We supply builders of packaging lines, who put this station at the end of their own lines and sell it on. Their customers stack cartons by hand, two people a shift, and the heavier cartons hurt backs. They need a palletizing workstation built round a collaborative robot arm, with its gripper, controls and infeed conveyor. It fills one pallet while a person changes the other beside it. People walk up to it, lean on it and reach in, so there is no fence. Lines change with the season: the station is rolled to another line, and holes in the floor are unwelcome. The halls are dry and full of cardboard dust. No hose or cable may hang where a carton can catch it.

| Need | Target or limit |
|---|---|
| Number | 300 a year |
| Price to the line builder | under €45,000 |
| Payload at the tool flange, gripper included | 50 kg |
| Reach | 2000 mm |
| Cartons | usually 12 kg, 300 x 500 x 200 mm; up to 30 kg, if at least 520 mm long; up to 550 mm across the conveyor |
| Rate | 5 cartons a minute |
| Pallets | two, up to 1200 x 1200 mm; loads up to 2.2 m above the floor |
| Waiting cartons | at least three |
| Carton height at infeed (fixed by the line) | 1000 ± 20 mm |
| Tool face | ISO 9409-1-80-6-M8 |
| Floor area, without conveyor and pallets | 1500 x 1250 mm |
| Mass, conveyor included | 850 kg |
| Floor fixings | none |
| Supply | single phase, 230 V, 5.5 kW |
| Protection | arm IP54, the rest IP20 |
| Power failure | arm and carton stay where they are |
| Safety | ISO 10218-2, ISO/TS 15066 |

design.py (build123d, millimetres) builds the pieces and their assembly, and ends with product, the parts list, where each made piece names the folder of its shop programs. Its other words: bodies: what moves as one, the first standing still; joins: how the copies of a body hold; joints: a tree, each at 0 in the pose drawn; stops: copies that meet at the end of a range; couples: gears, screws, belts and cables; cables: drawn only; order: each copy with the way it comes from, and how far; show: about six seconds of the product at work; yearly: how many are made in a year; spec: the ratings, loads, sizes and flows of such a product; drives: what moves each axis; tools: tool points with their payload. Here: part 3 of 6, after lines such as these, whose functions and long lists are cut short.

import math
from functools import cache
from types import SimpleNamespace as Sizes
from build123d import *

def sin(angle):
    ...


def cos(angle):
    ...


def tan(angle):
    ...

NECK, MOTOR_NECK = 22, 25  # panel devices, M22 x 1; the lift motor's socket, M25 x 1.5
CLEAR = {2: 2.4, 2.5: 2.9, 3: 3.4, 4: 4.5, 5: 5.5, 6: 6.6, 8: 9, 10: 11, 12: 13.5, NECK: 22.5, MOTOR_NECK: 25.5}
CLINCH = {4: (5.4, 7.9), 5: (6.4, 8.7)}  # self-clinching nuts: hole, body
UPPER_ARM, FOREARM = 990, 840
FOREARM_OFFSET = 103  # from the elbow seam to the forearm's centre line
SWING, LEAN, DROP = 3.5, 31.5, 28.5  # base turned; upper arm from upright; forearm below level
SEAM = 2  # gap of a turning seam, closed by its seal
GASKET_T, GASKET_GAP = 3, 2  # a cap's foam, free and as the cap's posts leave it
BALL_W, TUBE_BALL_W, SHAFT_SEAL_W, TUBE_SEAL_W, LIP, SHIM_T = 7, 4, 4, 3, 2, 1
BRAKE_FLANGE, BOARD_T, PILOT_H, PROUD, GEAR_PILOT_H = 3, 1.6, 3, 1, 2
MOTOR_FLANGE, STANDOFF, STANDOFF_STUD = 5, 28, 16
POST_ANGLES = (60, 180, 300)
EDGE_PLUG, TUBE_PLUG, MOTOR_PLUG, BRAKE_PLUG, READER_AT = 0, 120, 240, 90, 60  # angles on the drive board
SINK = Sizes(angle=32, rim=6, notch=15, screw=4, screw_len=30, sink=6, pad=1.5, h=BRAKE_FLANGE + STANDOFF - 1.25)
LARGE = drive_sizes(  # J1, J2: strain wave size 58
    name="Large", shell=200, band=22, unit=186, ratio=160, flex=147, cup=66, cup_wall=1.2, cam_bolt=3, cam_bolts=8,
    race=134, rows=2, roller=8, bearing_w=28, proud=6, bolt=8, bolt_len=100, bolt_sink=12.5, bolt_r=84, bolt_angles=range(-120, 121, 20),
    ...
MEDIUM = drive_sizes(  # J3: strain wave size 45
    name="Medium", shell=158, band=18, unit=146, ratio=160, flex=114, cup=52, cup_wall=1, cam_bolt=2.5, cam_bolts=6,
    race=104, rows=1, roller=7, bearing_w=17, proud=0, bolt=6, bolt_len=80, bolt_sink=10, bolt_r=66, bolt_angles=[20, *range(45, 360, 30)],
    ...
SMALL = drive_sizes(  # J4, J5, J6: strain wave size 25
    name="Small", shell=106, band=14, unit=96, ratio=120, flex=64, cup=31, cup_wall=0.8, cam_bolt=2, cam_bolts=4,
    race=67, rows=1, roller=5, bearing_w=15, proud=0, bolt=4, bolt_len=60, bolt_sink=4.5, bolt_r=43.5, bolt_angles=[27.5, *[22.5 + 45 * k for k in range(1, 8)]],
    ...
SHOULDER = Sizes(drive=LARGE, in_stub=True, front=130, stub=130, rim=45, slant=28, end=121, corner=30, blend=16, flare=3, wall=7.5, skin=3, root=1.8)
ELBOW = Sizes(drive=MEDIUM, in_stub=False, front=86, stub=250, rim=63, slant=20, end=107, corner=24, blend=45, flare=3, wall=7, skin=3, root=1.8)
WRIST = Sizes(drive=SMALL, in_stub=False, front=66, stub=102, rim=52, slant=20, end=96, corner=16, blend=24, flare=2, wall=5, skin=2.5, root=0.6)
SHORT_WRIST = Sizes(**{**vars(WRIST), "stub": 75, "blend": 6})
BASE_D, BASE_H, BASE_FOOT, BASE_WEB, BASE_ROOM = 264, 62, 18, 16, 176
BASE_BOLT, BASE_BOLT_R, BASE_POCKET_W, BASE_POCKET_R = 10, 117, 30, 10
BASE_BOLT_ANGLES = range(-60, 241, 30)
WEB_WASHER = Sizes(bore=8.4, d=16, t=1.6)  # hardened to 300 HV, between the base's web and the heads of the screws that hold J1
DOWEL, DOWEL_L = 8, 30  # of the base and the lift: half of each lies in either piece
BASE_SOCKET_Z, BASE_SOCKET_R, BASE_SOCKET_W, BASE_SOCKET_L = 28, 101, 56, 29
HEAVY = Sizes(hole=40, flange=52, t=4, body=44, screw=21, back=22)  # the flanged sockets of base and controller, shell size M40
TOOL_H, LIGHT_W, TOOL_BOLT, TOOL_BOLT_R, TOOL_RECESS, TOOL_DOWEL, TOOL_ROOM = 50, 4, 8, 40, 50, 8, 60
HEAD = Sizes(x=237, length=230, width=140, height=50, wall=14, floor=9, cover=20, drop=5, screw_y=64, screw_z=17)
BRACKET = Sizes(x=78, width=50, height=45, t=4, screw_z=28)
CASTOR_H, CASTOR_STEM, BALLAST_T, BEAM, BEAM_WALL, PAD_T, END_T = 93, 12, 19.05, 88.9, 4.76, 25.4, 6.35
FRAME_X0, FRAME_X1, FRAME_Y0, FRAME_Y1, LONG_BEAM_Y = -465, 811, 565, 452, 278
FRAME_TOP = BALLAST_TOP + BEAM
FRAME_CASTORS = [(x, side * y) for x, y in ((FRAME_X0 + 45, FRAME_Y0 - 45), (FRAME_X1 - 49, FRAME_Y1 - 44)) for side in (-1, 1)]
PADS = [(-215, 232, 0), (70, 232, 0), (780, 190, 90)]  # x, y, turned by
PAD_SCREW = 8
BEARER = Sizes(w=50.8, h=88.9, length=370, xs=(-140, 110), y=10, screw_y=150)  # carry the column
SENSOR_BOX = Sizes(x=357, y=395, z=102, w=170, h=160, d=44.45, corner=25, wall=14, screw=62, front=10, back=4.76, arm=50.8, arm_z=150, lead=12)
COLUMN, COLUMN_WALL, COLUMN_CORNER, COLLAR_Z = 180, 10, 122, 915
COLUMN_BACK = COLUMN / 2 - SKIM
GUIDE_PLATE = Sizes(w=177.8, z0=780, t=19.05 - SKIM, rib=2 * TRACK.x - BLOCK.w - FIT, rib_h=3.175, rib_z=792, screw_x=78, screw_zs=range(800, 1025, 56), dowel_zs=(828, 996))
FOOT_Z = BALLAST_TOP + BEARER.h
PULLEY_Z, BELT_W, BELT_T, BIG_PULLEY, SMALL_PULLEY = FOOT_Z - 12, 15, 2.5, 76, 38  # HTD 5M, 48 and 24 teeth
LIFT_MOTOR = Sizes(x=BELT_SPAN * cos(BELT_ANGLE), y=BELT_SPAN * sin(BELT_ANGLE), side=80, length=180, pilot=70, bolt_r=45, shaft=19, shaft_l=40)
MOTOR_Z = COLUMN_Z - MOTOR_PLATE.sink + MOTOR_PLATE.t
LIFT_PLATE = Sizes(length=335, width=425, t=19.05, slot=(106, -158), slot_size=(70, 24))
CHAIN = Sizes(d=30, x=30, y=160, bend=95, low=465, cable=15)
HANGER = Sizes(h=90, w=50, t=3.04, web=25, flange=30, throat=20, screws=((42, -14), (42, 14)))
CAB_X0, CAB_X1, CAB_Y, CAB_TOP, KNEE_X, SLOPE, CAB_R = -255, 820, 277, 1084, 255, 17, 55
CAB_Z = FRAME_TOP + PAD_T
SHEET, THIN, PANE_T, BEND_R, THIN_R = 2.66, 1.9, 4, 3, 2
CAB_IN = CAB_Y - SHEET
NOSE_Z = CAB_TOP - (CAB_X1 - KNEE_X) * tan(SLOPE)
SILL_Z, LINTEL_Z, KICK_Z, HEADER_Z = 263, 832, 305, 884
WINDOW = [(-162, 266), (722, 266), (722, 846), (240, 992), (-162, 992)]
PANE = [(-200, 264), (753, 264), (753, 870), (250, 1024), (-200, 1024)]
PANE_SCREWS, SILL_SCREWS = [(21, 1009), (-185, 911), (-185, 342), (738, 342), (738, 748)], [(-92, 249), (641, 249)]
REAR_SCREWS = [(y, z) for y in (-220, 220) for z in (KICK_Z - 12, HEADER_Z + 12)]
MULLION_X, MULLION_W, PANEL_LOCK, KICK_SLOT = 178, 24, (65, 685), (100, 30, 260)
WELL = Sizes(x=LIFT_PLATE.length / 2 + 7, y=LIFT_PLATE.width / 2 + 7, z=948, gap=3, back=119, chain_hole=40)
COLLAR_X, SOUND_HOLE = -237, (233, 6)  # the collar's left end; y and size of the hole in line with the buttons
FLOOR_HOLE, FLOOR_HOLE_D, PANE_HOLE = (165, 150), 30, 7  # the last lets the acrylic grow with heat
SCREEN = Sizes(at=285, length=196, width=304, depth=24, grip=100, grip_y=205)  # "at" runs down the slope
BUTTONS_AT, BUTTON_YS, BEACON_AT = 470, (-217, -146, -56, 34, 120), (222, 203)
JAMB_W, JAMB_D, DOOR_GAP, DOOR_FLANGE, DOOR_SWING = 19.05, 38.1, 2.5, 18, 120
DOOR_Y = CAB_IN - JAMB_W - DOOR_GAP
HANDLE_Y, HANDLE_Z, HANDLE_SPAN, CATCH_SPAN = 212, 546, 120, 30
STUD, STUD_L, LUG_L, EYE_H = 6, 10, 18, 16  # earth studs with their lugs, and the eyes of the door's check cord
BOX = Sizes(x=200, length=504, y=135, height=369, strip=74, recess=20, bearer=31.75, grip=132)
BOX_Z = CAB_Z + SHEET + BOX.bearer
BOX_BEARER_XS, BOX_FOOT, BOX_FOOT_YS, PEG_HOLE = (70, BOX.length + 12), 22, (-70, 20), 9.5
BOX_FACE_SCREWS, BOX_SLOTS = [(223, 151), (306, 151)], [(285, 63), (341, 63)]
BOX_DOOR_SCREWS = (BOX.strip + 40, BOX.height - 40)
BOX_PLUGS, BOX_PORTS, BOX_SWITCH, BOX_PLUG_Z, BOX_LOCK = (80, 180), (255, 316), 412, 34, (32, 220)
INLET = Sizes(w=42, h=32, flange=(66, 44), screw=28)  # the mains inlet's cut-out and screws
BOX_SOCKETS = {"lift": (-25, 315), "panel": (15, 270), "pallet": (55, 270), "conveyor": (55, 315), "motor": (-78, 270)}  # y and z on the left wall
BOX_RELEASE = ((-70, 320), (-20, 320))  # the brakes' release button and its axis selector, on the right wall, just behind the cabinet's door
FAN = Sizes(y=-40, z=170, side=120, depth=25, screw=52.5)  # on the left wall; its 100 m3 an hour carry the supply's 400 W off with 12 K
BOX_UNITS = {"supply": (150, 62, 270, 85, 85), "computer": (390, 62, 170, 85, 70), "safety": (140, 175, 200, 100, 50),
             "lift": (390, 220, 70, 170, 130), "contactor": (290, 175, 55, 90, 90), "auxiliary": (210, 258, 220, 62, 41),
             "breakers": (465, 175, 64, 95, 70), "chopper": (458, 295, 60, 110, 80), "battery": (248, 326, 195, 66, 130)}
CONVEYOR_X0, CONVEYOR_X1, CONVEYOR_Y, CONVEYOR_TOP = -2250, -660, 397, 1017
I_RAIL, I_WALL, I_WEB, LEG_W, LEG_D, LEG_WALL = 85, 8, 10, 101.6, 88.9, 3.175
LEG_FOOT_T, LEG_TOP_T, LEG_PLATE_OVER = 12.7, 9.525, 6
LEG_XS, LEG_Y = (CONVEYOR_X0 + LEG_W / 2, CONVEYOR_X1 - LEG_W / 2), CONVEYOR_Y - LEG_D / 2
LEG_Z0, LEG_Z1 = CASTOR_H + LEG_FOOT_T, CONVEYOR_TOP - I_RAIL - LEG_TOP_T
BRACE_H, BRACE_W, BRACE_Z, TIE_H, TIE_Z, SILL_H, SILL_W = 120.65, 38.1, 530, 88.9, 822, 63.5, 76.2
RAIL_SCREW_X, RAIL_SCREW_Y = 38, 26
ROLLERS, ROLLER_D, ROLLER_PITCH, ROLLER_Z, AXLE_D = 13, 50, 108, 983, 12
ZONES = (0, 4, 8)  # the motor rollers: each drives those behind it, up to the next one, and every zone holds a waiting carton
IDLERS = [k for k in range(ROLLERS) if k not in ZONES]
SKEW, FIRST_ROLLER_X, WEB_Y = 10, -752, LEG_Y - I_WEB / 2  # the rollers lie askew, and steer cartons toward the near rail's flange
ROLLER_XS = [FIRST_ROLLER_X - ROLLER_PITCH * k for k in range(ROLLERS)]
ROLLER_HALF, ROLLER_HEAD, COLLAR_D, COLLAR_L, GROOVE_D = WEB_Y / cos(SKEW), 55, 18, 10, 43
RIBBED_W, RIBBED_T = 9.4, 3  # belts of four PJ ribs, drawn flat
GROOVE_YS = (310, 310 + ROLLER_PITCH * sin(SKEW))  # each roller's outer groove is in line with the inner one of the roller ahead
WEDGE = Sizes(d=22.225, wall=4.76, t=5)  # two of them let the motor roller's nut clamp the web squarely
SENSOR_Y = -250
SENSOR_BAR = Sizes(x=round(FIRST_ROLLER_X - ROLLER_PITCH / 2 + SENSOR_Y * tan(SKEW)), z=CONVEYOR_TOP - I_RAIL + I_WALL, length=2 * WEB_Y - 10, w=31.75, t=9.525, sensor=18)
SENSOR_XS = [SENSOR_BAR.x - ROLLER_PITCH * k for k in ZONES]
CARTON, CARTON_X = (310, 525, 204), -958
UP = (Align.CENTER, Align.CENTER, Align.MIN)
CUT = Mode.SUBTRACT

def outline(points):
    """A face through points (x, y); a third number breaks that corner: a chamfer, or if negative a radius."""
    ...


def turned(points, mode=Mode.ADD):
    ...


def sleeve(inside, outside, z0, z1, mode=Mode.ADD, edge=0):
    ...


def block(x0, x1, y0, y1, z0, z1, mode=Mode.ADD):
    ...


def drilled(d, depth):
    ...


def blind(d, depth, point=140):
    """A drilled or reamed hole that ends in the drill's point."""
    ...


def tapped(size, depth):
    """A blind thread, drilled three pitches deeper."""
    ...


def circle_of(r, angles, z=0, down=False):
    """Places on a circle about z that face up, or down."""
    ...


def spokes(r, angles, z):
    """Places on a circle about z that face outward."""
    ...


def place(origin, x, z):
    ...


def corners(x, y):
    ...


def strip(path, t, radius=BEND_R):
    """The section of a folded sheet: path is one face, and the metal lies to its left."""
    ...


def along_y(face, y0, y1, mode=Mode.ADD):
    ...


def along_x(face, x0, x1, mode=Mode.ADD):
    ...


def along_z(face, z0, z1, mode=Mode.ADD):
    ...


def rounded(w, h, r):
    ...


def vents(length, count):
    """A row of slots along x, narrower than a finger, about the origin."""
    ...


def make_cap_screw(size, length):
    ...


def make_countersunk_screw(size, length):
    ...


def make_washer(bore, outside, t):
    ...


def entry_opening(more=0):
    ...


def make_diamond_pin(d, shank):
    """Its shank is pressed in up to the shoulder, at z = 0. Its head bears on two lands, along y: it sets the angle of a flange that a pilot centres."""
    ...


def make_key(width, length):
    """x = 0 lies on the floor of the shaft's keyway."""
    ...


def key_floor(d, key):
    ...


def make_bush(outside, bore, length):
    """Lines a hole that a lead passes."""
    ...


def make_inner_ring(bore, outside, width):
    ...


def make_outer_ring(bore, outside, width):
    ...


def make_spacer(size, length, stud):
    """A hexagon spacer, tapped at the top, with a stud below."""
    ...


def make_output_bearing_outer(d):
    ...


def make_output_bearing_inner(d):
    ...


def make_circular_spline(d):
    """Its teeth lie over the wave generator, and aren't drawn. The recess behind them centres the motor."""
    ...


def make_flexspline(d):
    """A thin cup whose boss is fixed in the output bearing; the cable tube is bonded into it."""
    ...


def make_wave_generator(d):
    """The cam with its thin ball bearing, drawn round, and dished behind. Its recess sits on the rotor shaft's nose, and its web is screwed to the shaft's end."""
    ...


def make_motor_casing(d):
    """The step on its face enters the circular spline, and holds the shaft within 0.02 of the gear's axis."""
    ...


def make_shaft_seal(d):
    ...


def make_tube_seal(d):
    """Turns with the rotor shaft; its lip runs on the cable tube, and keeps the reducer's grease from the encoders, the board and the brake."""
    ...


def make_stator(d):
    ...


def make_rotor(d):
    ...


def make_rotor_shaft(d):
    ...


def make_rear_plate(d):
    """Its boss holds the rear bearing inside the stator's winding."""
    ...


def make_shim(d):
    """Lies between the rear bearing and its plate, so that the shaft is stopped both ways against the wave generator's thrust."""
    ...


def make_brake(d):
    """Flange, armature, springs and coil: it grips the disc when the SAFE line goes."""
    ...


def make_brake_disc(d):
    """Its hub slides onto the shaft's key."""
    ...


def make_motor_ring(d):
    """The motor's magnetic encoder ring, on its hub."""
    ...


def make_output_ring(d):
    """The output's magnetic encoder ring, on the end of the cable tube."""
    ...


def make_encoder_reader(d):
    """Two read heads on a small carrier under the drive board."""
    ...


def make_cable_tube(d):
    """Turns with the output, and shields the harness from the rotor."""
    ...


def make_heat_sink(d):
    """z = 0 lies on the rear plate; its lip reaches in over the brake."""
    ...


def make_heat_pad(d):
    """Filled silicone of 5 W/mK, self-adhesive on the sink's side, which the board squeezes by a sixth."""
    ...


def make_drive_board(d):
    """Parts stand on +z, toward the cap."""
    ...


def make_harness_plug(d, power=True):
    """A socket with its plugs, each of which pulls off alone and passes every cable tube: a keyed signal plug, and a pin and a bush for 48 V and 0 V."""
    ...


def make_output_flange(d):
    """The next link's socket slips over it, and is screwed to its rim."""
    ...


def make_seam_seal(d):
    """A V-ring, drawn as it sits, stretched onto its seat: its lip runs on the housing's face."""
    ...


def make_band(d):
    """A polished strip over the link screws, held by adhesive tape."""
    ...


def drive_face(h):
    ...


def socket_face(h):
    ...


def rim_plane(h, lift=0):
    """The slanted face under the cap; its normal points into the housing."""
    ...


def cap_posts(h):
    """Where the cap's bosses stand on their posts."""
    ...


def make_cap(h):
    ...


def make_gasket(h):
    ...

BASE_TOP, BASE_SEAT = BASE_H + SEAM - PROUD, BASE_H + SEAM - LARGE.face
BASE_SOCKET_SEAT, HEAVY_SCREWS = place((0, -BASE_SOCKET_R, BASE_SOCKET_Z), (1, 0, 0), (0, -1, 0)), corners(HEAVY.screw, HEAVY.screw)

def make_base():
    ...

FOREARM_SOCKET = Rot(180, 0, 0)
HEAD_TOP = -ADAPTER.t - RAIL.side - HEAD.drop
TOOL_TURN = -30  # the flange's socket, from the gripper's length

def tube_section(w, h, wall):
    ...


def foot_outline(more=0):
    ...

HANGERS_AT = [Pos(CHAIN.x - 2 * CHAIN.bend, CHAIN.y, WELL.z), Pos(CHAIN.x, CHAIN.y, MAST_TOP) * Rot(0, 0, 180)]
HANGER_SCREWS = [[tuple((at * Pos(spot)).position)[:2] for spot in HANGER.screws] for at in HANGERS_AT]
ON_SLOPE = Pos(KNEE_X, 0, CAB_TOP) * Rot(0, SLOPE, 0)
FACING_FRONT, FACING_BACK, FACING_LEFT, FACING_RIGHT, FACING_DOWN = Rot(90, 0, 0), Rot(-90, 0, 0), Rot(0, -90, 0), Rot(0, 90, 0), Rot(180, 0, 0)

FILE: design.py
def make_cabinet_side():
    """Lies from y = 0 to its thickness."""
    with BuildPart() as side:
        along_y(outline([(CAB_X0, CAB_Z), (CAB_X1, CAB_Z), (CAB_X1, NOSE_Z, -CAB_R), (KNEE_X, CAB_TOP, -CAB_R), (CAB_X0, CAB_TOP, -CAB_R)]), 0, SHEET)
        along_y(outline([(x, z, -3) for x, z in WINDOW]), 0, SHEET, CUT)
        with Locations(*[Pos(x, 0, z) * FACING_FRONT for x, z in PANE_SCREWS + SILL_SCREWS]):
            drilled(CLINCH[5][0], SHEET)
    return side.part


def make_roof():
    s = SCREEN
    path = [(CAB_X1, LINTEL_Z), (CAB_X1, NOSE_Z), (KNEE_X, CAB_TOP), (CAB_X0, CAB_TOP), (CAB_X0, HEADER_Z)]
    with BuildPart() as roof:
        along_y(strip(path, SHEET, CAB_R - SHEET), -CAB_IN, CAB_IN)
        along_z(rounded(LIFT_PLATE.length + 6, LIFT_PLATE.width + 6, 9), CAB_TOP - SHEET, CAB_TOP, CUT)
        with Locations((*BEACON_AT, CAB_TOP), *[ON_SLOPE * Pos(BUTTONS_AT, y) for y in BUTTON_YS]):
            drilled(CLEAR[NECK], SHEET)
        with Locations(ON_SLOPE * Pos(BUTTONS_AT, SOUND_HOLE[0])):
            drilled(SOUND_HOLE[1], SHEET)
        with Locations(ON_SLOPE * Pos(s.at, 0)):
            for face in (rounded(s.length + 2, s.width + 2, 4), rounded(s.grip, 2 * s.grip_y, 10)):
                add(Solid.extrude(face, (0, 0, -SHEET)), mode=CUT)
        with Locations(*[Pos(CAB_X0, y, z) * FACING_LEFT for y, z in REAR_SCREWS if z > HEADER_Z]):
            drilled(CLINCH[5][0], SHEET)
    return roof.part


def make_roof_well():
    w, top, edge, r = WELL, CAB_TOP - SHEET, THIN + THIN_R + 0.6, COLUMN / 2 + WELL.gap
    with BuildPart() as well:
        along_y(strip([(-w.x, top), (-w.x, w.z), (w.x, w.z), (w.x, top)], THIN, THIN_R), edge - w.y, w.y - edge)
        along_x(strip([(-w.y, top), (-w.y, w.z), (w.y, w.z), (w.y, top)], THIN, THIN_R), edge - w.x, w.x - edge)
        along_z(outline([(x, y, -2) for x, y in ((-r, -r), (r, -r), (r, w.back), (-r, w.back))]), w.z, w.z + THIN, CUT)
        along_z(Pos(CHAIN.x, CHAIN.y) * entry_opening(), w.z, w.z + THIN, CUT)
        with Locations(*[(x, y, w.z + THIN) for x, y in HANGER_SCREWS[0]]):
            drilled(CLINCH[5][0], THIN)
    return well.part


def make_column_collar():
    """A folded rim under the well's floor, round the column's front and right side."""
    r = COLUMN / 2 + WELL.gap
    with BuildPart() as collar:
        along_z(strip([(r, r), (r, -r), (COLLAR_X, -r)], THIN, THIN_R), COLLAR_Z, WELL.z)
        fillet(collar.edges().filter_by(Axis.Y).group_by(Axis.X)[0].sort_by(Axis.Z)[0], 16)
    return collar.part


def make_floor_tray():
    edge = SHEET + BEND_R + 1
    with BuildPart() as tray:
        along_y(strip([(CAB_X0, KICK_Z), (CAB_X0, CAB_Z), (CAB_X1, CAB_Z), (CAB_X1, SILL_Z)], SHEET), edge - CAB_IN, CAB_IN - edge)
        along_x(strip([(-CAB_IN, SILL_Z), (-CAB_IN, CAB_Z), (CAB_IN, CAB_Z), (CAB_IN, SILL_Z)], SHEET), CAB_X0 + edge, CAB_X1 - edge)
        along_z(foot_outline(4), CAB_Z, CAB_Z + SHEET, CUT)
        along_x(Pos(0, KICK_SLOT[2]) * rounded(*KICK_SLOT[:2], KICK_SLOT[1] / 2), CAB_X0, CAB_X0 + SHEET, CUT)
        for slot in vents(240, 8):  # air comes in under the controller
            along_z(Pos(BOX.x + BOX.length / 2, 70) * slot, CAB_Z, CAB_Z + SHEET, CUT)
        with Locations((*FLOOR_HOLE, CAB_Z + SHEET)):
            drilled(FLOOR_HOLE_D, SHEET)
        with Locations(*[(x, side * y, CAB_Z + SHEET) for x, y, _ in PADS for side in (-1, 1)]):
            drilled(CLEAR[PAD_SCREW], SHEET)
        with Locations(*[Pos(x, side * CAB_IN, z) * Rot(-90 * side, 0, 0) for x, z in SILL_SCREWS for side in (-1, 1)],
                       *[Pos(CAB_X0, y, z) * FACING_LEFT for y, z in REAR_SCREWS if z < KICK_Z]):
            drilled(CLINCH[5][0], SHEET)
    return tray.part


def make_pane(t, locked):
    with BuildPart() as pane:
        along_y(outline([(x, z, -5) for x, z in PANE]), 0, t)
        with Locations(*[Pos(x, 0, z) * FACING_FRONT for x, z in PANE_SCREWS]):
            drilled(CLEAR[5] if locked else PANE_HOLE, t)
        if locked:
            with Locations(Pos(PANEL_LOCK[0], 0, PANEL_LOCK[1]) * FACING_FRONT):
                drilled(CLEAR[NECK], t)
            for slot in vents(240, 10):  # air leaves behind the controller
                along_y(Pos(400, 480) * slot, 0, t, CUT)
    return pane.part


def make_mullion():
    with BuildPart() as mullion:
        block(-MULLION_W / 2, MULLION_W / 2, -SHEET, 0, SILL_Z + 1, WINDOW[-1][1] + 25)
    return mullion.part


def make_rear_panel():
    z0, z1 = KICK_Z - 24, HEADER_Z + 24
    with BuildPart() as panel:
        along_x(Pos(0, (z0 + z1) / 2) * rounded(2 * CAB_IN, z1 - z0, 5), -THIN, 0)
        with Locations(*[Pos(0, y, z) * FACING_RIGHT for y, z in REAR_SCREWS]):
            drilled(CLEAR[5], THIN)
    return panel.part


def make_screen_tray():
    """A hat section under the roof: z = 0 is the roof's outer face."""
    s, top = SCREEN, -SHEET - THIN
    y, floor = s.grip_y + 6, -s.depth - THIN
    with BuildPart() as tray:
        along_x(strip([(-y - 22, top), (-y, top), (-y, floor), (y, floor), (y, top), (y + 22, top)], THIN, THIN_R), -s.length / 2 - 8, s.length / 2 + 8)
        with Locations((0, -100, -s.depth), (0, 100, -s.depth)):
            drilled(CLEAR[4], THIN)
    return tray.part


def make_touch_screen():
    s = SCREEN
    with BuildPart() as screen:
        along_z(rounded(s.length, s.width, 3), -s.depth, 0)
        along_z(rounded(s.length - 12, s.width - 12, 2), -2, 0, CUT)
        with Locations(Pos(0, -100, -s.depth) * FACING_DOWN, Pos(0, 100, -s.depth) * FACING_DOWN):
            drilled(4, 9)
    return screen.part


def make_screen_glass():
    with BuildPart() as glass:
        along_z(rounded(SCREEN.length - 14.4, SCREEN.width - 14.4, 1), -2, 0)
    return glass.part

def make_jamb(catch):
    """A tube on the hinges' side; a bar on the other, that holds the catch's threads."""
    with BuildPart() as jamb:
        along_z(outline(corners(JAMB_D / 2, JAMB_W / 2)) if catch else tube_section(JAMB_D, JAMB_W, THIN), SILL_Z, LINTEL_Z)
        if catch:
            with Locations(*[Pos(JAMB_D / 2 - DOOR_FLANGE - 8, -JAMB_W / 2, HANDLE_Z + side * CATCH_SPAN / 2) * FACING_FRONT for side in (-1, 1)]):
                tapped(4, 9)
    return jamb.part


def make_door():
    """x = 0 is its outer face."""
    z0, z1, edge = SILL_Z + DOOR_GAP, LINTEL_Z - DOOR_GAP, THIN + THIN_R + 0.6
    with BuildPart() as door:
        along_z(strip([(-DOOR_FLANGE, -DOOR_Y), (0, -DOOR_Y), (0, DOOR_Y), (-DOOR_FLANGE, DOOR_Y)], THIN, THIN_R), z0 + edge, z1 - edge)
        along_y(strip([(-DOOR_FLANGE, z0), (0, z0), (0, z1), (-DOOR_FLANGE, z1)], THIN, THIN_R), edge - DOOR_Y, DOOR_Y - edge)
        with Locations(*[Pos(0, HANDLE_Y, HANDLE_Z + side * HANDLE_SPAN / 2) * FACING_RIGHT for side in (-1, 1)]):
            drilled(CLEAR[4], THIN)
    return door.part


def make_hinge_pin():
    """The fixed half of a lift-off hinge, with the lug that ends the door's swing."""
    with BuildPart() as half:
        turned([(0, -20), (3.9, -20), (3.9, 0), (2, 0), (2, 16, 0.5), (0, 16)])
        block(-4, -2, -16, 0, -20, 0)
        with Locations(Rot(0, 0, -DOOR_SWING)):
            block(-2, 2, 0, 9, -20, 0)
            block(-2, 2, 5, 9, 0, 12)
    return half.part


def make_hinge_eye():
    with BuildPart() as half:
        turned([(2.05, 0), (3.9, 0), (3.9, 20), (0, 20), (0, 16.5), (2.05, 16.5)])
        block(-4, -2.1, 0, 18, 0, 20)
        block(-4, -2, 3, 18, 0, 20)
    return half.part


def make_handle(span, height, thick, width, screw):
    """A bridge handle along x, tapped in both feet."""
    x = span / 2 + thick / 2
    with BuildPart() as handle:
        along_y(strip([(x, 0), (x, height), (-x, height), (-x, 0)], thick, 5), -width / 2, width / 2)
        with Locations(Pos(-span / 2, 0) * FACING_DOWN, Pos(span / 2, 0) * FACING_DOWN):
            drilled(screw, 11)
    return handle.part


def make_door_catch():
    """z = 0 lies on the jamb."""
    with BuildPart() as catch:
        Box(16, CATCH_SPAN + 14, 13, align=UP)
        with Locations((0, -CATCH_SPAN / 2, 13), (0, CATCH_SPAN / 2, 13)):
            drilled(CLEAR[4], 13)
    return catch.part


def make_weld_eye():
    with BuildPart() as eye:
        along_y(outline([(-8, 0), (8, 0), (8, EYE_H, -8), (-8, EYE_H, -8)]) - Pos(0, EYE_H / 2) * Face(Wire.make_circle(3.5)), -2, 2)
    return eye.part


def make_earth_stud():
    with BuildPart() as stud:
        turned([(0, 0), (5, 0), (5, 1), (STUD / 2, 1), (STUD / 2, STUD_L, 0.5), (0, STUD_L)])
    return stud.part


def make_earth_lug():
    with BuildPart() as lug:
        sleeve(STUD + 0.4, 12, 0, 1)
        block(STUD / 2 + 1, LUG_L / 2, -2.5, 2.5, 0, 1)
        along_x(Pos(0, 2.5) * rounded(5, 5, 1.5), LUG_L / 2 - 1, LUG_L)
    return lug.part


def make_bezel(d, height, neck=NECK):
    """A panel device's body: z = 0 is the panel, and its threaded neck goes through."""
    with BuildPart() as bezel:
        turned([(0, -22), (neck / 2, -22), (neck / 2, 0), (d / 2, 0), (d / 2, height, 1), (0, height)])
    return bezel.part


def make_knob(points):
    with BuildPart() as knob:
        turned(points)
    return knob.part


def make_axis_selector():
    with BuildPart() as selector:
        add(make_bezel(30, 8))
        along_z(rounded(8, 26, 3), 8, 22)
    return selector.part


def socket_front(flange, w, h, depth):
    along_z(rounded(*flange, 4), 0, 4)
    along_z(rounded(w, h, 3), 4, depth)
    along_z(rounded(w - 6, h - 6, 2), depth - 3, depth, CUT)


def make_data_socket():
    with BuildPart() as socket:
        sleeve(0, NECK, -22, 0)
        socket_front((30, 26), 22, 18, 8)
    return socket.part


INLET_SCREWS = [(-INLET.screw, 0), (INLET.screw, 0)]


def make_mains_inlet():
    with BuildPart() as inlet:
        along_z(rounded(INLET.w - 0.5, INLET.h - 0.5, 3), -22, 0)
        socket_front(INLET.flange, INLET.w + 2, INLET.h + 4, 10)
        with Locations(*[(x, y, 4) for x, y in INLET_SCREWS]):
            drilled(CLEAR[4], 4)
    return inlet.part


# ================================================================ controller
STRIP_Y = BOX.recess - BOX.y
BOX_TOP = BOX.height - THIN - THIN_R  # of what stands inside the shell
STRIP_SEATS = [Pos(x, STRIP_Y, BOX_PLUG_Z) * FACING_FRONT for x in (*BOX_PLUGS, *BOX_PORTS, BOX_SWITCH)]
STRIP_SCREWS = [STRIP_SEATS[k] * Pos(at) for k, spots in ((0, HEAVY_SCREWS), (1, HEAVY_SCREWS), (4, INLET_SCREWS)) for at in spots]
SOCKET_SEATS = {name: Pos(0, y, z) * FACING_LEFT for name, (y, z) in BOX_SOCKETS.items()}
RELEASE_SEATS = [Pos(BOX.length, y, z) * FACING_RIGHT for y, z in BOX_RELEASE]
SIGNAL_SOCKETS = ("lift", "panel", "pallet", "conveyor")
FAN_ON = Pos(THIN, FAN.y, FAN.z) * FACING_RIGHT
UNIT_SCREWS = [(x, z + side * (h / 2 - 12)) for x, z, _, h, _ in BOX_UNITS.values() for side in (-1, 1)]


def make_controller_shell():
    b = BOX
    with BuildPart() as shell:
        along_y(strip([(b.length + BOX_FOOT, THIN), (b.length, THIN), (b.length, b.height), (0, b.height), (0, 0)], THIN, THIN_R), -b.y, b.y)
        with Locations(*[(b.length / 2 + side * b.grip / 2, 0, b.height) for side in (-1, 1)]):
            drilled(CLEAR[6], THIN)
        for z in BOX_DOOR_SCREWS:
            with Locations(Pos(0, 14 - b.y, z) * FACING_LEFT, Pos(b.length, 14 - b.y, z) * FACING_RIGHT):
                drilled(CLEAR[4], THIN)
        with Locations(*[SOCKET_SEATS[name] for name in SIGNAL_SOCKETS], *RELEASE_SEATS):
            drilled(CLEAR[NECK], THIN)
        with Locations(SOCKET_SEATS["motor"]):
            drilled(CLEAR[MOTOR_NECK], THIN)
        with Locations(*[(BOX_BEARER_XS[1], y, THIN) for y in BOX_FOOT_YS]):
            drilled(CLEAR[5], THIN)
        for slot in vents(90, 9):  # the fan's grille
            along_x(Pos(FAN.y, FAN.z) * slot, 0, THIN, CUT)
        for slot in vents(160, 10):  # its outlet
            along_x(Pos(20, 110) * slot, b.length - THIN, b.length, CUT)
        with Locations(*[FAN_ON * Pos(x, y) for x, y in corners(FAN.screw, FAN.screw)]):
            drilled(CLEAR[4], THIN)
    return shell.part


def make_fan():
    with BuildPart() as fan:
        along_z(rounded(FAN.side, FAN.side, 4), 0, FAN.depth)
        sleeve(0.4 * FAN.side, FAN.side - 4, 0, FAN.depth, CUT)
        with PolarLocations(FAN.side / 3, 7), Locations(Pos(0, 0, FAN.depth / 2) * Rot(40, 0, 0)):
            Box(FAN.side / 3.2, 18, 1.2)
        with Locations(*[(x, y, FAN.depth) for x, y in corners(FAN.screw, FAN.screw)]):
            drilled(4, FAN.depth)
    return fan.part


def make_controller_chassis():
    """The ledge over the recessed strip reaches under the door, and closes the case there."""
    b, ledge = BOX, BOX.strip + 6 - THIN
    with BuildPart() as chassis:
        along_x(strip([(-b.y, ledge), (STRIP_Y, ledge), (STRIP_Y, 0), (b.y, 0), (b.y, BOX_TOP)], THIN, THIN_R), THIN, b.length - THIN)
        for d, seats in ((HEAVY.hole, STRIP_SEATS[:2]), (CLEAR[NECK], STRIP_SEATS[2:4]), (CLINCH[4][0], STRIP_SCREWS)):
            with Locations(*seats):
                drilled(d, THIN)
        along_y(Pos(BOX_SWITCH, BOX_PLUG_Z) * rounded(INLET.w, INLET.h, 2), STRIP_Y, STRIP_Y + THIN, CUT)
        for at in BOX_SLOTS:
            along_y(Pos(at) * rounded(26, 5, 2.5), STRIP_Y, STRIP_Y + THIN, CUT)
        with Locations(*[(BOX_BEARER_XS[0], y, THIN) for y in BOX_FOOT_YS]):
            drilled(PEG_HOLE, THIN)
        with Locations(*[Pos(x, b.y, z) * FACING_BACK for x, z in UNIT_SCREWS]):
            drilled(CLEAR[4], THIN)
    return chassis.part


def make_controller_door():
    b = BOX
    with BuildPart() as door:
        along_z(strip([(THIN, 24 - b.y), (THIN, -b.y), (b.length - THIN, -b.y), (b.length - THIN, 24 - b.y)], THIN, THIN_R), b.strip + 7, BOX_TOP)
        with Locations(Pos(BOX_LOCK[0], -b.y, BOX_LOCK[1]) * FACING_FRONT):
            drilled(CLEAR[NECK], THIN)
        with Locations(*[Pos(x, -b.y, z) * FACING_FRONT for x, z in BOX_FACE_SCREWS]):
            drilled(CLINCH[4][0], THIN)
        for z in BOX_DOOR_SCREWS:
            with Locations(Pos(THIN, 14 - b.y, z) * FACING_LEFT, Pos(b.length - THIN, 14 - b.y, z) * FACING_RIGHT):
                drilled(CLINCH[4][0], THIN)
    return door.part


def make_controller_bearer():
    with BuildPart() as bearer:
        block(-BOX.bearer / 2, BOX.bearer / 2, STRIP_Y + 5, BOX.y - 5, -BOX.bearer, 0)
        with Locations(*[(0, y) for y in BOX_FOOT_YS]):
            tapped(5, 12)
    return bearer.part


def make_unit(kind):
    """A bought unit on the controller's back wall, with a terminal strip on its face."""
    x, z, length, height, depth = BOX_UNITS[kind]
    back = BOX.y - THIN
    with BuildPart() as unit:
        block(x - length / 2, x + length / 2, back - depth + 10, back, z - height / 2, z + height / 2)
        block(x - length / 2 + 6, x + length / 2 - 6, back - depth, back - depth + 10, z - 9, z + 9)
        with Locations(*[Pos(x, back, z + side * (height / 2 - 12)) * FACING_BACK for side in (-1, 1)]):
            drilled(4, 9)
    return unit.part


# ================================================================ conveyor
def make_leg_plate(top):
    t = LEG_TOP_T if top else LEG_FOOT_T
    with BuildPart() as plate:
        along_z(rounded(LEG_W + 2 * LEG_PLATE_OVER, LEG_D, 3), -t, 0)
        with Locations(*([(-RAIL_SCREW_X, RAIL_SCREW_Y), (RAIL_SCREW_X, RAIL_SCREW_Y)] if top else [(0, 0)])):
            drilled(8 if top else CASTOR_STEM, t)
    return plate.part


def i_section():
    r, web = I_RAIL / 2, I_WEB / 2
    half = [(r, 0, -1), (r, I_WALL, -1), (web, I_WALL, -3), (web, I_RAIL - I_WALL, -3), (r, I_RAIL - I_WALL, -1), (r, I_RAIL, -1)]
    return outline(half + [(-y, z, k) for y, z, k in half[::-1]])


AXLE_Z, AXLE_END = ROLLER_Z - CONVEYOR_TOP + I_RAIL, 4.5  # in the rail


def make_conveyor_rail(side):
    """side: -1 the near rail, whose axle holes are blind, 1 the far one."""
    with BuildPart() as rail:
        along_x(i_section(), CONVEYOR_X0, CONVEYOR_X1)
        with Locations(*[(x + k * RAIL_SCREW_X, -side * RAIL_SCREW_Y, I_WALL) for x in LEG_XS for k in (-1, 1)]):
            drilled(CLEAR[8], I_WALL)
        with Locations(*[(x, -side * RAIL_SCREW_Y, I_WALL) for x in SENSOR_XS]):
            drilled(CLEAR[6], I_WALL)
        with Locations(*[Pos(x + side * WEB_Y * tan(SKEW), -side * I_WEB / 2, AXLE_Z) * Rot(0, 0, -SKEW) * Rot(90 * side, 0, 0) * Pos(0, 0, 2) for x in ROLLER_XS]):
            if side < 0:
                blind(AXLE_D + 0.2, AXLE_END + 2.3, 118)
            else:
                drilled(AXLE_D + 0.2, I_WEB + 4)
    return rail.part


def make_sensor_bar():
    s = SENSOR_BAR
    with BuildPart() as bar:
        Box(s.w, s.length, s.t, align=UP)
        with Locations((0, SENSOR_Y, s.t)):
            drilled(s.sensor, s.t)
        with Locations((0, RAIL_SCREW_Y - LEG_Y, s.t), (0, LEG_Y - RAIL_SCREW_Y, s.t)):
            drilled(6, s.t)
    return bar.part


ROLLER_END, AXLE_NUT_AT = ROLLER_HALF - COLLAR_L, ROLLER_HALF + I_WEB / cos(SKEW) + WEDGE.t
HEAD_AT, MOTOR_AXLE_END = ROLLER_END - ROLLER_HEAD, AXLE_NUT_AT + 13


def make_wedge_washer():
    with BuildPart() as washer:
        sleeve(WEDGE.d - 2 * WEDGE.wall, WEDGE.d, 0, 2 * WEDGE.t)
        split(bisect_by=Plane((0, 0, WEDGE.t), z_dir=(-sin(SKEW), 0, cos(SKEW))), keep=Keep.BOTTOM)
    return washer.part


def make_roller_axle(motor):
    """Rollers are drawn along z; the first of each zone has its geared motor on the axle, and a nut holds that against turning."""
    end, shoulder = ROLLER_HALF + AXLE_END, ROLLER_HALF - COLLAR_D / 2 * tan(SKEW)
    far, far_shoulder = (MOTOR_AXLE_END, ROLLER_HALF - WEDGE.t) if motor else (end, shoulder)
    with BuildPart() as axle:
        turned([(0, -end), (AXLE_D / 2, -end, 0.5), (AXLE_D / 2, far, 0.5), (0, far)])
        sleeve(0, COLLAR_D, -shoulder, -ROLLER_END)
        sleeve(0, COLLAR_D, ROLLER_END, far_shoulder)
        if motor:
            sleeve(0, ROLLER_D - 6, 0, HEAD_AT - 10)
    return axle.part


def make_roller():
    r, bore, z0 = ROLLER_D / 2, AXLE_D / 2 + 0.05, 0.1 - ROLLER_END
    with BuildPart() as roller:
        turned([(bore, z0), (r, z0, 1), (r, HEAD_AT), (r - 1.5, HEAD_AT), (r - 1.5, z0 + 14), (bore, z0 + 14)])
    return roller.part


def make_roller_head():
    r, bore, w, end = ROLLER_D / 2, AXLE_D / 2 + 0.05, RIBBED_W / 2 + 0.5, ROLLER_END - 0.1
    grooves = [p for y in GROOVE_YS for p in ((r, y - w), (GROOVE_D / 2, y - w), (GROOVE_D / 2, y + w), (r, y + w))]
    with BuildPart() as head:
        turned([(bore, HEAD_AT), (r, HEAD_AT), *grooves, (r, end, 1), (bore, end)])
    return head.part


def make_brace_plug():
    """z = 0 is the tube's end."""
    with BuildPart() as plug:
        along_z(rounded(BRACE_W, BRACE_H, 2 * THIN), 0, 3)
        along_z(tube_section(BRACE_W - 2 * THIN + 0.04, BRACE_H - 2 * THIN + 0.04, 1.5), -12, 0)
    return plug.part


def make_carton():
    with BuildPart() as carton:
        Box(*CARTON, align=UP)
    return carton.part


# ================================================================ where the arm's parts stand
def behind(socket):
    """The frame of the drive whose output flange sits in that socket."""
    return socket * FACING_DOWN * Pos(0, 0, -SEAM)


SWUNG = Rot(0, 0, SWING)
UPWARD, FORWARD = Vector(0, -sin(LEAN), cos(LEAN)), Vector(0, -cos(DROP), -sin(DROP))
SHOULDER_Z = CAB_TOP + BASE_H + SEAM + SHOULDER.stub
ROOT_AT = Vector(-SHOULDER.front - SEAM - SHOULDER.stub, 0, SHOULDER_Z)
ELBOW_AT = ROOT_AT + UPWARD * UPPER_ARM
BEND_AT = ELBOW_AT + Vector(ELBOW.front + SEAM, 0, 0)
WRIST_1_AT = BEND_AT + Vector(FOREARM_OFFSET, 0, 0) + FORWARD * FOREARM
WRIST_2_AT = WRIST_1_AT + Vector(WRIST.front + SEAM + SHORT_WRIST.stub, 0, 0)
WRIST_3_AT = WRIST_2_AT - Vector(0, WRIST.front + SEAM + WRIST.stub, 0)

HOUSINGS = [SHOULDER, SHOULDER, ELBOW, WRIST, SHORT_WRIST, WRIST]
HOUSING_AT = [SWUNG * place(*frame) for frame in (
    ((0, 0, SHOULDER_Z), (0, 0, -1), (-1, 0, 0)), (ROOT_AT, (1, 0, 0), UPWARD), (ELBOW_AT, -UPWARD, (1, 0, 0)),
    (WRIST_1_AT, -FORWARD, (1, 0, 0)), (WRIST_2_AT, (-1, 0, 0), (0, -1, 0)), (WRIST_3_AT, (0, 1, 0), (0, 0, -1)))]
DRIVE_AT = [at * drive_face(h) for h, at in zip(HOUSINGS, HOUSING_AT)]
SOCKET_AT = [at * socket_face(h) for h, at in zip(HOUSINGS, HOUSING_AT)]
FOREARM_AT = SWUNG * place(BEND_AT, FORWARD, (1, 0, 0))
TOOL_AT = place((DRIVE_AT[5] * Pos(0, 0, SEAM)).position, (cos(TOOL_TURN), sin(TOOL_TURN), 0), (0, 0, -1))
WEB_SEATS = circle_of(LARGE.out_r, LARGE.out_angles, CAB_TOP + BASE_SEAT - BASE_WEB, down=True)
GRIPPER_AT = Pos((TOOL_AT * Pos(0, 0, TOOL_H)).position)
OUTPUT_AT = [Pos(0, 0, CAB_TOP + BASE_H + SEAM) * FACING_DOWN, behind(SOCKET_AT[0]), FOREARM_AT * Pos(0, 0, -SEAM), behind(SOCKET_AT[4]), behind(SOCKET_AT[5]), TOOL_AT * Pos(0, 0, -SEAM)]
JOINTS = {"Large": (0, 1), "Medium": (2,), "Small": (3, 4, 5)}
# every ring of link screws, by size: the six housings' sockets, the forearm's and the tool flange's
SEAMS = {"Large": SOCKET_AT[:2], "Medium": [SOCKET_AT[2], FOREARM_AT * FOREARM_SOCKET], "Small": [*SOCKET_AT[3:], TOOL_AT * FACING_DOWN]}

HEADS_AT = [GRIPPER_AT * Rot(0, 0, turn) * Pos(HEAD.x, 0, HEAD_TOP) for turn in (0, 180)]
BRACKETS_AT = [at * Rot(0, 0, turn) * Pos(x, HEAD.width / 2, HEAD.drop) for at in HEADS_AT for turn in (0, 180) for x in (-BRACKET.x, BRACKET.x)]
COVERS_AT = [at * Rot(0, 0, turn) * place((HEAD.length / 2, 0, -HEAD.height / 2), (0, 1, 0), (1, 0, 0)) for at in HEADS_AT for turn in (0, 180)]
BOX_AT = Pos(BOX.x, 0, BOX_Z)
SIDES = (-1, 1)
SENSORS_AT = [place((SENSOR_BOX.x, side * SENSOR_BOX.y, SENSOR_BOX.z), (-side, 0, 0), (0, side, 0)) for side in SIDES]
LEGS = [(x, side * LEG_Y) for x in LEG_XS for side in SIDES]
CASTORS_AT = [Pos(x, y) for x, y in FRAME_CASTORS + LEGS]
ROLLERS_AT = [Pos(x, 0, ROLLER_Z) * Rot(0, 0, -SKEW) * FACING_BACK for x in ROLLER_XS]
MOTORS_AT, IDLERS_AT = [ROLLERS_AT[k] for k in ZONES], [ROLLERS_AT[k] for k in IDLERS]
BUTTONS_ON = [ON_SLOPE * Pos(BUTTONS_AT, y) for y in BUTTON_YS]
BEACON_ON = Pos(*BEACON_AT, CAB_TOP)
PLUGS_ON, RELEASE_ON = ([BOX_AT * at for at in seats] for seats in (STRIP_SEATS, RELEASE_SEATS))
SOCKETS_ON = {name: BOX_AT * at for name, at in SOCKET_SEATS.items()}
LOCKS_ON = [BOX_AT * Pos(BOX_LOCK[0], -BOX.y, BOX_LOCK[1]) * FACING_FRONT, Pos(PANEL_LOCK[0], CAB_Y + THIN, PANEL_LOCK[1]) * FACING_BACK]
PANEL_DEVICES = [(at, SHEET) for at in (*BUTTONS_ON, BEACON_ON)] + [(at, THIN) for at in (*PLUGS_ON[2:4], *[SOCKETS_ON[name] for name in SIGNAL_SOCKETS], *RELEASE_ON, *LOCKS_ON)]
HEAVY_DEPTH, SOCKET_H = 26, 16
BASE_SOCKET_AT = Pos(0, 0, CAB_TOP) * BASE_SOCKET_SEAT
ROBOT_PLUGS_AT = [PLUGS_ON[0] * Pos(0, 0, HEAVY_DEPTH) * Rot(0, 0, 180), BASE_SOCKET_AT * Pos(0, 0, BASE_SOCKET_L)]
CHAIN_ENDS_AT = [at * Pos(0, 0, HANGER.t - HANGER.h) for at in HANGERS_AT]
GUIDE_BACK, HALF_DOWEL = COLUMN_BACK + GUIDE_PLATE.t, Pos(0, 0, -DOWEL_L / 2)
BOX_FACE_SEATS = [BOX_AT * Pos(x, -BOX.y, z) * FACING_FRONT for x, z in BOX_FACE_SCREWS]
LIFT_MOTOR_AT, MOTOR_PULLEY_AT = Pos(LIFT_MOTOR.x, LIFT_MOTOR.y, MOTOR_Z), Pos(LIFT_MOTOR.x, LIFT_MOTOR.y, PULLEY_Z)
GUARDS_AT = [place((sum(BEARER.xs) / 2, BEARER.y + side * BEARER.length / 2, FOOT_Z - BEARER.h / 2), (-side, 0, 0), (0, side, 0)) for side in SIDES]
# the screws that hold the hood's sides, the rear panel and the far panel: where each meets its last sheet's inner face, facing out
CABINET_SEATS = [*[(Pos(x, side * (CAB_IN - SHEET), z) * Rot(-90 * side, 0, 0), 2 * SHEET) for side in SIDES for x, z in SILL_SCREWS],
                 *[(Pos(CAB_X0 + SHEET, y, z) * FACING_LEFT, SHEET + THIN) for y, z in REAR_SCREWS], *[(Pos(x, CAB_IN, z) * FACING_BACK, SHEET + THIN) for x, z in PANE_SCREWS]]
BOX_DOOR_SEATS = [BOX_AT * Pos(x, 14 - BOX.y, z) * turn for x, turn in ((0, FACING_LEFT), (BOX.length, FACING_RIGHT)) for z in BOX_DOOR_SCREWS]
PANE_SEATS = [Pos(x, PANE_T - CAB_IN, z) * FACING_BACK for x, z in PANE_SCREWS]
HANGING = (0, 0, -1)
EARTHS = [  # the piece that carries each stud, and where; x is the way of its wire
    ("Controller chassis-1", BOX_AT * place((470, -45, THIN), (-1, 0, 0), (0, 0, 1))), ("Controller shell-1", BOX_AT * place((BOX.length - THIN, -70, 250), HANGING, (-1, 0, 0))),
    ("Controller chassis-1", BOX_AT * place((480, BOX.y, 40), HANGING, (0, 1, 0))), ("Controller door-1", BOX_AT * place((450, THIN - BOX.y, 250), HANGING, (0, 1, 0))),
    ("Floor tray-1", place((775, BOX.y + 3.5, CAB_Z + SHEET), (-1, 0, 0), (0, 0, 1))), ("Cabinet side-1", place((767, -CAB_IN, 400), HANGING, (0, 1, 0))),
    ("Door-1", place((CAB_X1 - THIN, -190, 400), HANGING, (-1, 0, 0)))]
EYES_AT = [place((CAB_X1 - 11, 40, LINTEL_Z - DOOR_GAP - THIN), (0, 1, 0), HANGING), place((CAB_X1 - 30, CAB_IN - JAMB_W, LINTEL_Z - 20), HANGING, (0, -1, 0))]


def put(places, piece):
    return [at * piece for at in places]


def on_housings(d, piece, spots=(Location(),)):
    """A copy in each drive of that size, standing with its housing."""
    return [DRIVE_AT[j] * spot * piece for j in JOINTS[d.name] for spot in spots]


def on_outputs(d, piece, spots=(Location(),), but=None):
    """A copy in each drive of that size, turning with its output."""
    return [OUTPUT_AT[j] * spot * piece for j in JOINTS[d.name] if j != but for spot in spots]


def on_caps(d, piece, lift):
    return [HOUSING_AT[j] * spot * lift * piece for j in JOINTS[d.name] for spot in cap_posts(HOUSINGS[j])]


def shaft_bearings(d, ring):
    return on_housings(d, ring(d.journal, d.ball, BALL_W), [Pos(0, 0, -d.wall), Pos(0, 0, -d.rear_ball - BALL_W)])


def tube_bearings(d, ring):
    return on_housings(d, ring(d.tube_end, d.tube_ball, TUBE_BALL_W), [Pos(0, 0, -d.tail)])


def boards(d):
    return on_housings(d, make_drive_board(d), [Pos(0, 0, -d.board) * Rot(0, 0, MOTOR_PLUG) * FACING_DOWN])


def harness_plugs(d, onward=False):
    angle, r = d.plugs[onward]
    return on_housings(d, make_harness_plug(d, d.chained or not onward), [Rot(0, 0, angle) * Pos(r, 0, -d.board - BOARD_T) * FACING_DOWN])


def cam_screws(d):
    return on_housings(d, make_cap_screw(d.cam_bolt, round(4 * d.cam_bolt)), circle_of(*d.cam_spots, -d.cam_at))


def brake_keys(d):
    return on_housings(d, make_key(*d.key), [Pos(key_floor(d.seat_d, d.key), 0, -d.key_at)])


def lead_bushes(d):
    return on_housings(d, make_bush(1.05 * (d.lead + 2), d.lead + 0.4, d.plate - d.rear + PILOT_H), circle_of(d.lead_r, [MOTOR_PLUG], -d.plate))


def standoffs(d):
    return on_housings(d, make_spacer(d.post, STANDOFF, STANDOFF_STUD), circle_of(d.post_r, POST_ANGLES, -d.plate - BRAKE_FLANGE, down=True))


def on_sinks(d, piece, spots=(Location(),)):
    return on_housings(d, piece, [Pos(0, 0, -d.plate) * Rot(0, 0, MOTOR_PLUG) * FACING_DOWN * spot for spot in spots])


def sink_screws(d):
    return on_sinks(d, make_cap_screw(SINK.screw, SINK.screw_len), circle_of(d.lead_r, (-SINK.angle, SINK.angle), SINK.h - SINK.sink))


def reducer_screws(d):
    return on_housings(d, make_cap_screw(d.bolt, d.bolt_len), circle_of(d.bolt_r, d.bolt_angles, -d.bolt_sink))


def flange_screws(d):
    return on_outputs(d, make_cap_screw(d.out_bolt, d.out_len), circle_of(d.out_r, d.out_angles, SEAM + d.band - d.out_sink), but=0)


def dowels(d):
    return on_outputs(d, make_diamond_pin(d.dowel, d.shank), [Rot(0, 0, d.dowel_angle) * Pos(d.out_r, 0, d.face)])


def link_screws(d):
    return [at * spot * make_countersunk_screw(d.radial, d.radial_len) for at in SEAMS[d.name] for spot in spokes(d.radial_r, d.radial_angles, -d.band / 2)]


def bands(d, seams):
    return put([at * Pos(0, 0, -d.band) for at in seams], make_band(d))


def cap_spacers(d):
    return on_caps(d, make_spacer(d.post, d.cap_post, 8), Pos(0, 0, -d.cap_post))


def cap_screws(h):
    return on_caps(h.drive, make_cap_screw(h.drive.post, 8), Pos(0, 0, h.skin))


def gaskets(h):
    return put([HOUSING_AT[j] * Location(rim_plane(h, (GASKET_GAP + GASKET_T) / 2)) for j in JOINTS[h.drive.name]], make_gasket(h))


BEAM_Z, CROSS_XS = FRAME_TOP - BEAM / 2, (FRAME_X0 + BEAM / 2, FRAME_X1 - BEAM / 2)
TUBES = {  # length, width, height, wall
    "front beam": (2 * (FRAME_Y0 - END_T), BEAM, BEAM, BEAM_WALL), "back beam": (2 * (FRAME_Y1 - END_T), BEAM, BEAM, BEAM_WALL),
    "long beam": (FRAME_X1 - FRAME_X0 - 2 * BEAM, BEAM, BEAM, BEAM_WALL),
    "sensor arm": (SENSOR_BOX.y - SENSOR_BOX.back - LONG_BEAM_Y - BEAM / 2, SENSOR_BOX.arm, SENSOR_BOX.arm, LEG_WALL),
    "leg": (LEG_Z1 - LEG_Z0, LEG_W, LEG_D, LEG_WALL),
    "near brace": (LEG_XS[1] - LEG_XS[0] - LEG_W, BRACE_W, BRACE_H, THIN), "far brace": (LEG_XS[1] - LEG_XS[0] + 80, BRACE_W, BRACE_H, THIN),
    "sill": (LEG_XS[1] - LEG_XS[0] - LEG_W, SILL_W, SILL_H, THIN),
    "upper tie": (2 * LEG_Y - LEG_D, BRACE_W, TIE_H, THIN), "lower tie": (2 * LEG_Y - LEG_D, BRACE_W, SILL_H, THIN)}


def make_member(kind):
    length, w, h, wall = TUBES[kind]
    with BuildPart() as tube:
        along_z(tube_section(w, h, wall), 0, length)
        if kind == "long beam":  # the way of a pallet sensor's lead
            with Locations(Pos(w / 2, SENSOR_BOX.arm_z - BEAM_Z, SENSOR_BOX.x - FRAME_X0 - BEAM) * FACING_RIGHT):
                drilled(SENSOR_BOX.lead, w)
    return tube.part


def along(way, kind, *starts):
    """Copies of a tube that run from each start along +x or +y."""
    axes = {"x": ((0, 1, 0), (1, 0, 0)), "y": ((-1, 0, 0), (0, 1, 0))}[way]
    return put([place(start, *axes) for start in starts], make_member(kind))


TIE_XS, SILL_AT = (CONVEYOR_X0 + BRACE_W / 2 + 6, CONVEYOR_X1 - BRACE_W / 2 - 6), LEG_Z0 + 1 + SILL_H / 2
FAR_BRACE_AT = place((LEG_XS[0] - 40, CONVEYOR_Y - LEG_D - BRACE_W / 2, BRACE_Z), (0, 1, 0), (1, 0, 0))


if __name__ == "__main__":
    assembly = Compound(children=[
        *on_housings(LARGE, make_output_bearing_outer(LARGE)),  # Large output bearing outer ring
        *on_housings(LARGE, make_circular_spline(LARGE)),  # Large circular spline

        *on_housings(LARGE, make_wave_generator(LARGE)),  # Large wave generator
        *on_housings(LARGE, make_motor_casing(LARGE)),  # Large motor casing
        *on_housings(LARGE, make_shaft_seal(LARGE)),  # Large shaft seal
        *on_housings(LARGE, make_tube_seal(LARGE)),  # Large tube seal
        *on_housings(LARGE, make_stator(LARGE)),  # Large stator
        *on_housings(LARGE, make_rotor(LARGE)),  # Large rotor
        *on_housings(LARGE, make_rotor_shaft(LARGE)),  # Large rotor shaft
        *on_housings(LARGE, make_rear_plate(LARGE)),  # Large rear plate
        *on_housings(LARGE, make_shim(LARGE)),  # Large shim
        *on_housings(LARGE, make_brake(LARGE)),  # Large brake
        *on_housings(LARGE, make_brake_disc(LARGE)),  # Large brake disc
        *on_housings(LARGE, make_motor_ring(LARGE)),  # Large motor encoder ring
        *on_housings(LARGE, make_encoder_reader(LARGE)),  # Large encoder reader
        *on_outputs(LARGE, make_output_bearing_inner(LARGE)),  # Large output bearing inner ring
        *on_outputs(LARGE, make_flexspline(LARGE)),  # Large flexspline
        *on_outputs(LARGE, make_cable_tube(LARGE)),  # Large cable tube
        *on_outputs(LARGE, make_output_ring(LARGE)),  # Large output encoder ring
        *on_outputs(LARGE, make_seam_seal(LARGE)),  # Large seam seal
        *on_outputs(LARGE, make_output_flange(LARGE), but=0),  # Large output flange
        *shaft_bearings(LARGE, make_inner_ring),  # Large shaft bearing inner ring
        *shaft_bearings(LARGE, make_outer_ring),  # Large shaft bearing outer ring
        *tube_bearings(LARGE, make_inner_ring),  # Large tube bearing inner ring
        *tube_bearings(LARGE, make_outer_ring),  # Large tube bearing outer ring
        *boards(LARGE),  # Large drive board
        *harness_plugs(LARGE),  # Large harness plug
        *harness_plugs(LARGE, onward=True),  # Large onward plug
        *cam_screws(LARGE),  # Large cam screw
        *brake_keys(LARGE),  # Large brake key
        *lead_bushes(LARGE),  # Large lead bush
        *standoffs(LARGE),  # Large standoff
        *on_sinks(LARGE, make_heat_sink(LARGE)),  # Large heat sink
        *on_sinks(LARGE, make_heat_pad(LARGE), [Pos(0, 0, SINK.h)]),  # Large heat pad
        *sink_screws(LARGE),  # Large sink screw
        *reducer_screws(LARGE),  # Large reducer screw
        *flange_screws(LARGE),  # Large flange screw
        *dowels(LARGE),  # Large dowel
        *link_screws(LARGE),  # Large link screw
        *cap_spacers(LARGE),  # Large cap post
        *cap_screws(SHOULDER),  # Large cap screw
        *gaskets(SHOULDER),  # Large gasket
        *put([HOUSING_AT[j] for j in JOINTS["Large"]], make_cap(SHOULDER)),  # Large cap
        *on_housings(MEDIUM, make_output_bearing_outer(MEDIUM)),  # Medium output bearing outer ring
        *on_housings(MEDIUM, make_circular_spline(MEDIUM)),  # Medium circular spline
        *on_housings(MEDIUM, make_wave_generator(MEDIUM)),  # Medium wave generator
        *on_housings(MEDIUM, make_motor_casing(MEDIUM)),  # Medium motor casing
        *on_housings(MEDIUM, make_shaft_seal(MEDIUM)),  # Medium shaft seal
        *on_housings(MEDIUM, make_tube_seal(MEDIUM)),  # Medium tube seal
        *on_housings(MEDIUM, make_stator(MEDIUM)),  # Medium stator
        *on_housings(MEDIUM, make_rotor(MEDIUM)),  # Medium rotor
        *on_housings(MEDIUM, make_rotor_shaft(MEDIUM)),  # Medium rotor shaft
        *on_housings(MEDIUM, make_rear_plate(MEDIUM)),  # Medium rear plate
        *on_housings(MEDIUM, make_shim(MEDIUM)),  # Medium shim
        *on_housings(MEDIUM, make_brake(MEDIUM)),  # Medium brake
        *on_housings(MEDIUM, make_brake_disc(MEDIUM)),  # Medium brake disc
        *on_housings(MEDIUM, make_motor_ring(MEDIUM)),  # Medium motor encoder ring
        *on_housings(MEDIUM, make_encoder_reader(MEDIUM)),  # Medium encoder reader
        *on_outputs(MEDIUM, make_output_bearing_inner(MEDIUM)),  # Medium output bearing inner ring
        *on_outputs(MEDIUM, make_flexspline(MEDIUM)),  # Medium flexspline
        *on_outputs(MEDIUM, make_cable_tube(MEDIUM)),  # Medium cable tube
        *on_outputs(MEDIUM, make_output_ring(MEDIUM)),  # Medium output encoder ring
        *on_outputs(MEDIUM, make_seam_seal(MEDIUM)),  # Medium seam seal
        *on_outputs(MEDIUM, make_output_flange(MEDIUM)),  # Medium output flange
        *shaft_bearings(MEDIUM, make_inner_ring),  # Medium shaft bearing inner ring
        *shaft_bearings(MEDIUM, make_outer_ring),  # Medium shaft bearing outer ring
        *tube_bearings(MEDIUM, make_inner_ring),  # Medium tube bearing inner ring
        *tube_bearings(MEDIUM, make_outer_ring),  # Medium tube bearing outer ring
        *boards(MEDIUM),  # Medium drive board
        *harness_plugs(MEDIUM),  # Medium harness plug
        *harness_plugs(MEDIUM, onward=True),  # Medium onward plug
        *cam_screws(MEDIUM),  # Medium cam screw
        *brake_keys(MEDIUM),  # Medium brake key
        *lead_bushes(MEDIUM),  # Medium lead bush
        *standoffs(MEDIUM),  # Medium standoff
        *on_sinks(MEDIUM, make_heat_sink(MEDIUM)),  # Medium heat sink
        *on_sinks(MEDIUM, make_heat_pad(MEDIUM), [Pos(0, 0, SINK.h)]),  # Medium heat pad
        *sink_screws(MEDIUM),  # Medium sink screw
        *reducer_screws(MEDIUM),  # Medium reducer screw
        *flange_screws(MEDIUM),  # Medium flange screw
        *dowels(MEDIUM),  # Medium dowel
        *link_screws(MEDIUM),  # Medium link screw
        *cap_spacers(MEDIUM),  # Medium cap post
        *cap_screws(ELBOW),  # Medium cap screw
        *gaskets(ELBOW),  # Medium gasket
        *put([HOUSING_AT[j] for j in JOINTS["Medium"]], make_cap(ELBOW)),  # Medium cap
        *on_housings(SMALL, make_output_bearing_outer(SMALL)),  # Small output bearing outer ring
        *on_housings(SMALL, make_circular_spline(SMALL)),  # Small circular spline
        *on_housings(SMALL, make_wave_generator(SMALL)),  # Small wave generator
        *on_housings(SMALL, make_motor_casing(SMALL)),  # Small motor casing
        *on_housings(SMALL, make_shaft_seal(SMALL)),  # Small shaft seal
        *on_housings(SMALL, make_tube_seal(SMALL)),  # Small tube seal
        *on_housings(SMALL, make_stator(SMALL)),  # Small stator
        *on_housings(SMALL, make_rotor(SMALL)),  # Small rotor
        *on_housings(SMALL, make_rotor_shaft(SMALL)),  # Small rotor shaft
        *on_housings(SMALL, make_rear_plate(SMALL)),  # Small rear plate
        *on_housings(SMALL, make_shim(SMALL)),  # Small shim
        *on_housings(SMALL, make_brake(SMALL)),  # Small brake
        *on_housings(SMALL, make_brake_disc(SMALL)),  # Small brake disc
        *on_housings(SMALL, make_motor_ring(SMALL)),  # Small motor encoder ring
        *on_housings(SMALL, make_encoder_reader(SMALL)),  # Small encoder reader
        *on_outputs(SMALL, make_output_bearing_inner(SMALL)),  # Small output bearing inner ring
        *on_outputs(SMALL, make_flexspline(SMALL)),  # Small flexspline
        *on_outputs(SMALL, make_cable_tube(SMALL)),  # Small cable tube
        *on_outputs(SMALL, make_output_ring(SMALL)),  # Small output encoder ring
        *on_outputs(SMALL, make_seam_seal(SMALL)),  # Small seam seal
        *on_outputs(SMALL, make_output_flange(SMALL)),  # Small output flange
        *shaft_bearings(SMALL, make_inner_ring),  # Small shaft bearing inner ring
        *shaft_bearings(SMALL, make_outer_ring),  # Small shaft bearing outer ring
        *tube_bearings(SMALL, make_inner_ring),  # Small tube bearing inner ring
        *tube_bearings(SMALL, make_outer_ring),  # Small tube bearing outer ring
        *boards(SMALL),  # Small drive board
        *harness_plugs(SMALL),  # Small harness plug
        *harness_plugs(SMALL, onward=True),  # Small onward plug
        *cam_screws(SMALL),  # Small cam screw
        *brake_keys(SMALL),  # Small brake key
        *lead_bushes(SMALL),  # Small lead bush
        *standoffs(SMALL),  # Small standoff
        *reducer_screws(SMALL),  # Small reducer screw
        *flange_screws(SMALL),  # Small flange screw
        *dowels(SMALL),  # Small dowel
        *link_screws(SMALL),  # Small link screw
        *cap_spacers(SMALL),  # Small cap post
        *cap_screws(WRIST),  # Small cap screw
        *gaskets(WRIST),  # Small gasket
        *put([HOUSING_AT[j] for j in JOINTS["Small"]], make_cap(WRIST)),  # Small cap
        *on_housings(LARGE, make_cap_screw(LARGE.post, 8), circle_of(LARGE.post_r, POST_ANGLES, -LARGE.board - BOARD_T, down=True)),  # Board screw
        *bands(LARGE, SEAMS["Large"]),  # Large band
        *bands(MEDIUM, SEAMS["Medium"][:1]),  # Upper arm band
        *bands(MEDIUM, SEAMS["Medium"][1:]),  # Medium band
        *bands(SMALL, SEAMS["Small"]),  # Small band
        Pos(0, 0, CAB_TOP) * make_base(),  # Base-1
        *put(WEB_SEATS, make_washer(WEB_WASHER.bore, WEB_WASHER.d, WEB_WASHER.t)),  # Base web washer
        *put([at * Pos(0, 0, WEB_WASHER.t) for at in WEB_SEATS], make_cap_screw(LARGE.out_bolt, 35)),  # Base web screw
        *put(circle_of(BASE_BOLT_R, BASE_BOLT_ANGLES, CAB_TOP + BASE_FOOT), make_cap_screw(BASE_BOLT, 35)),  # Base screw
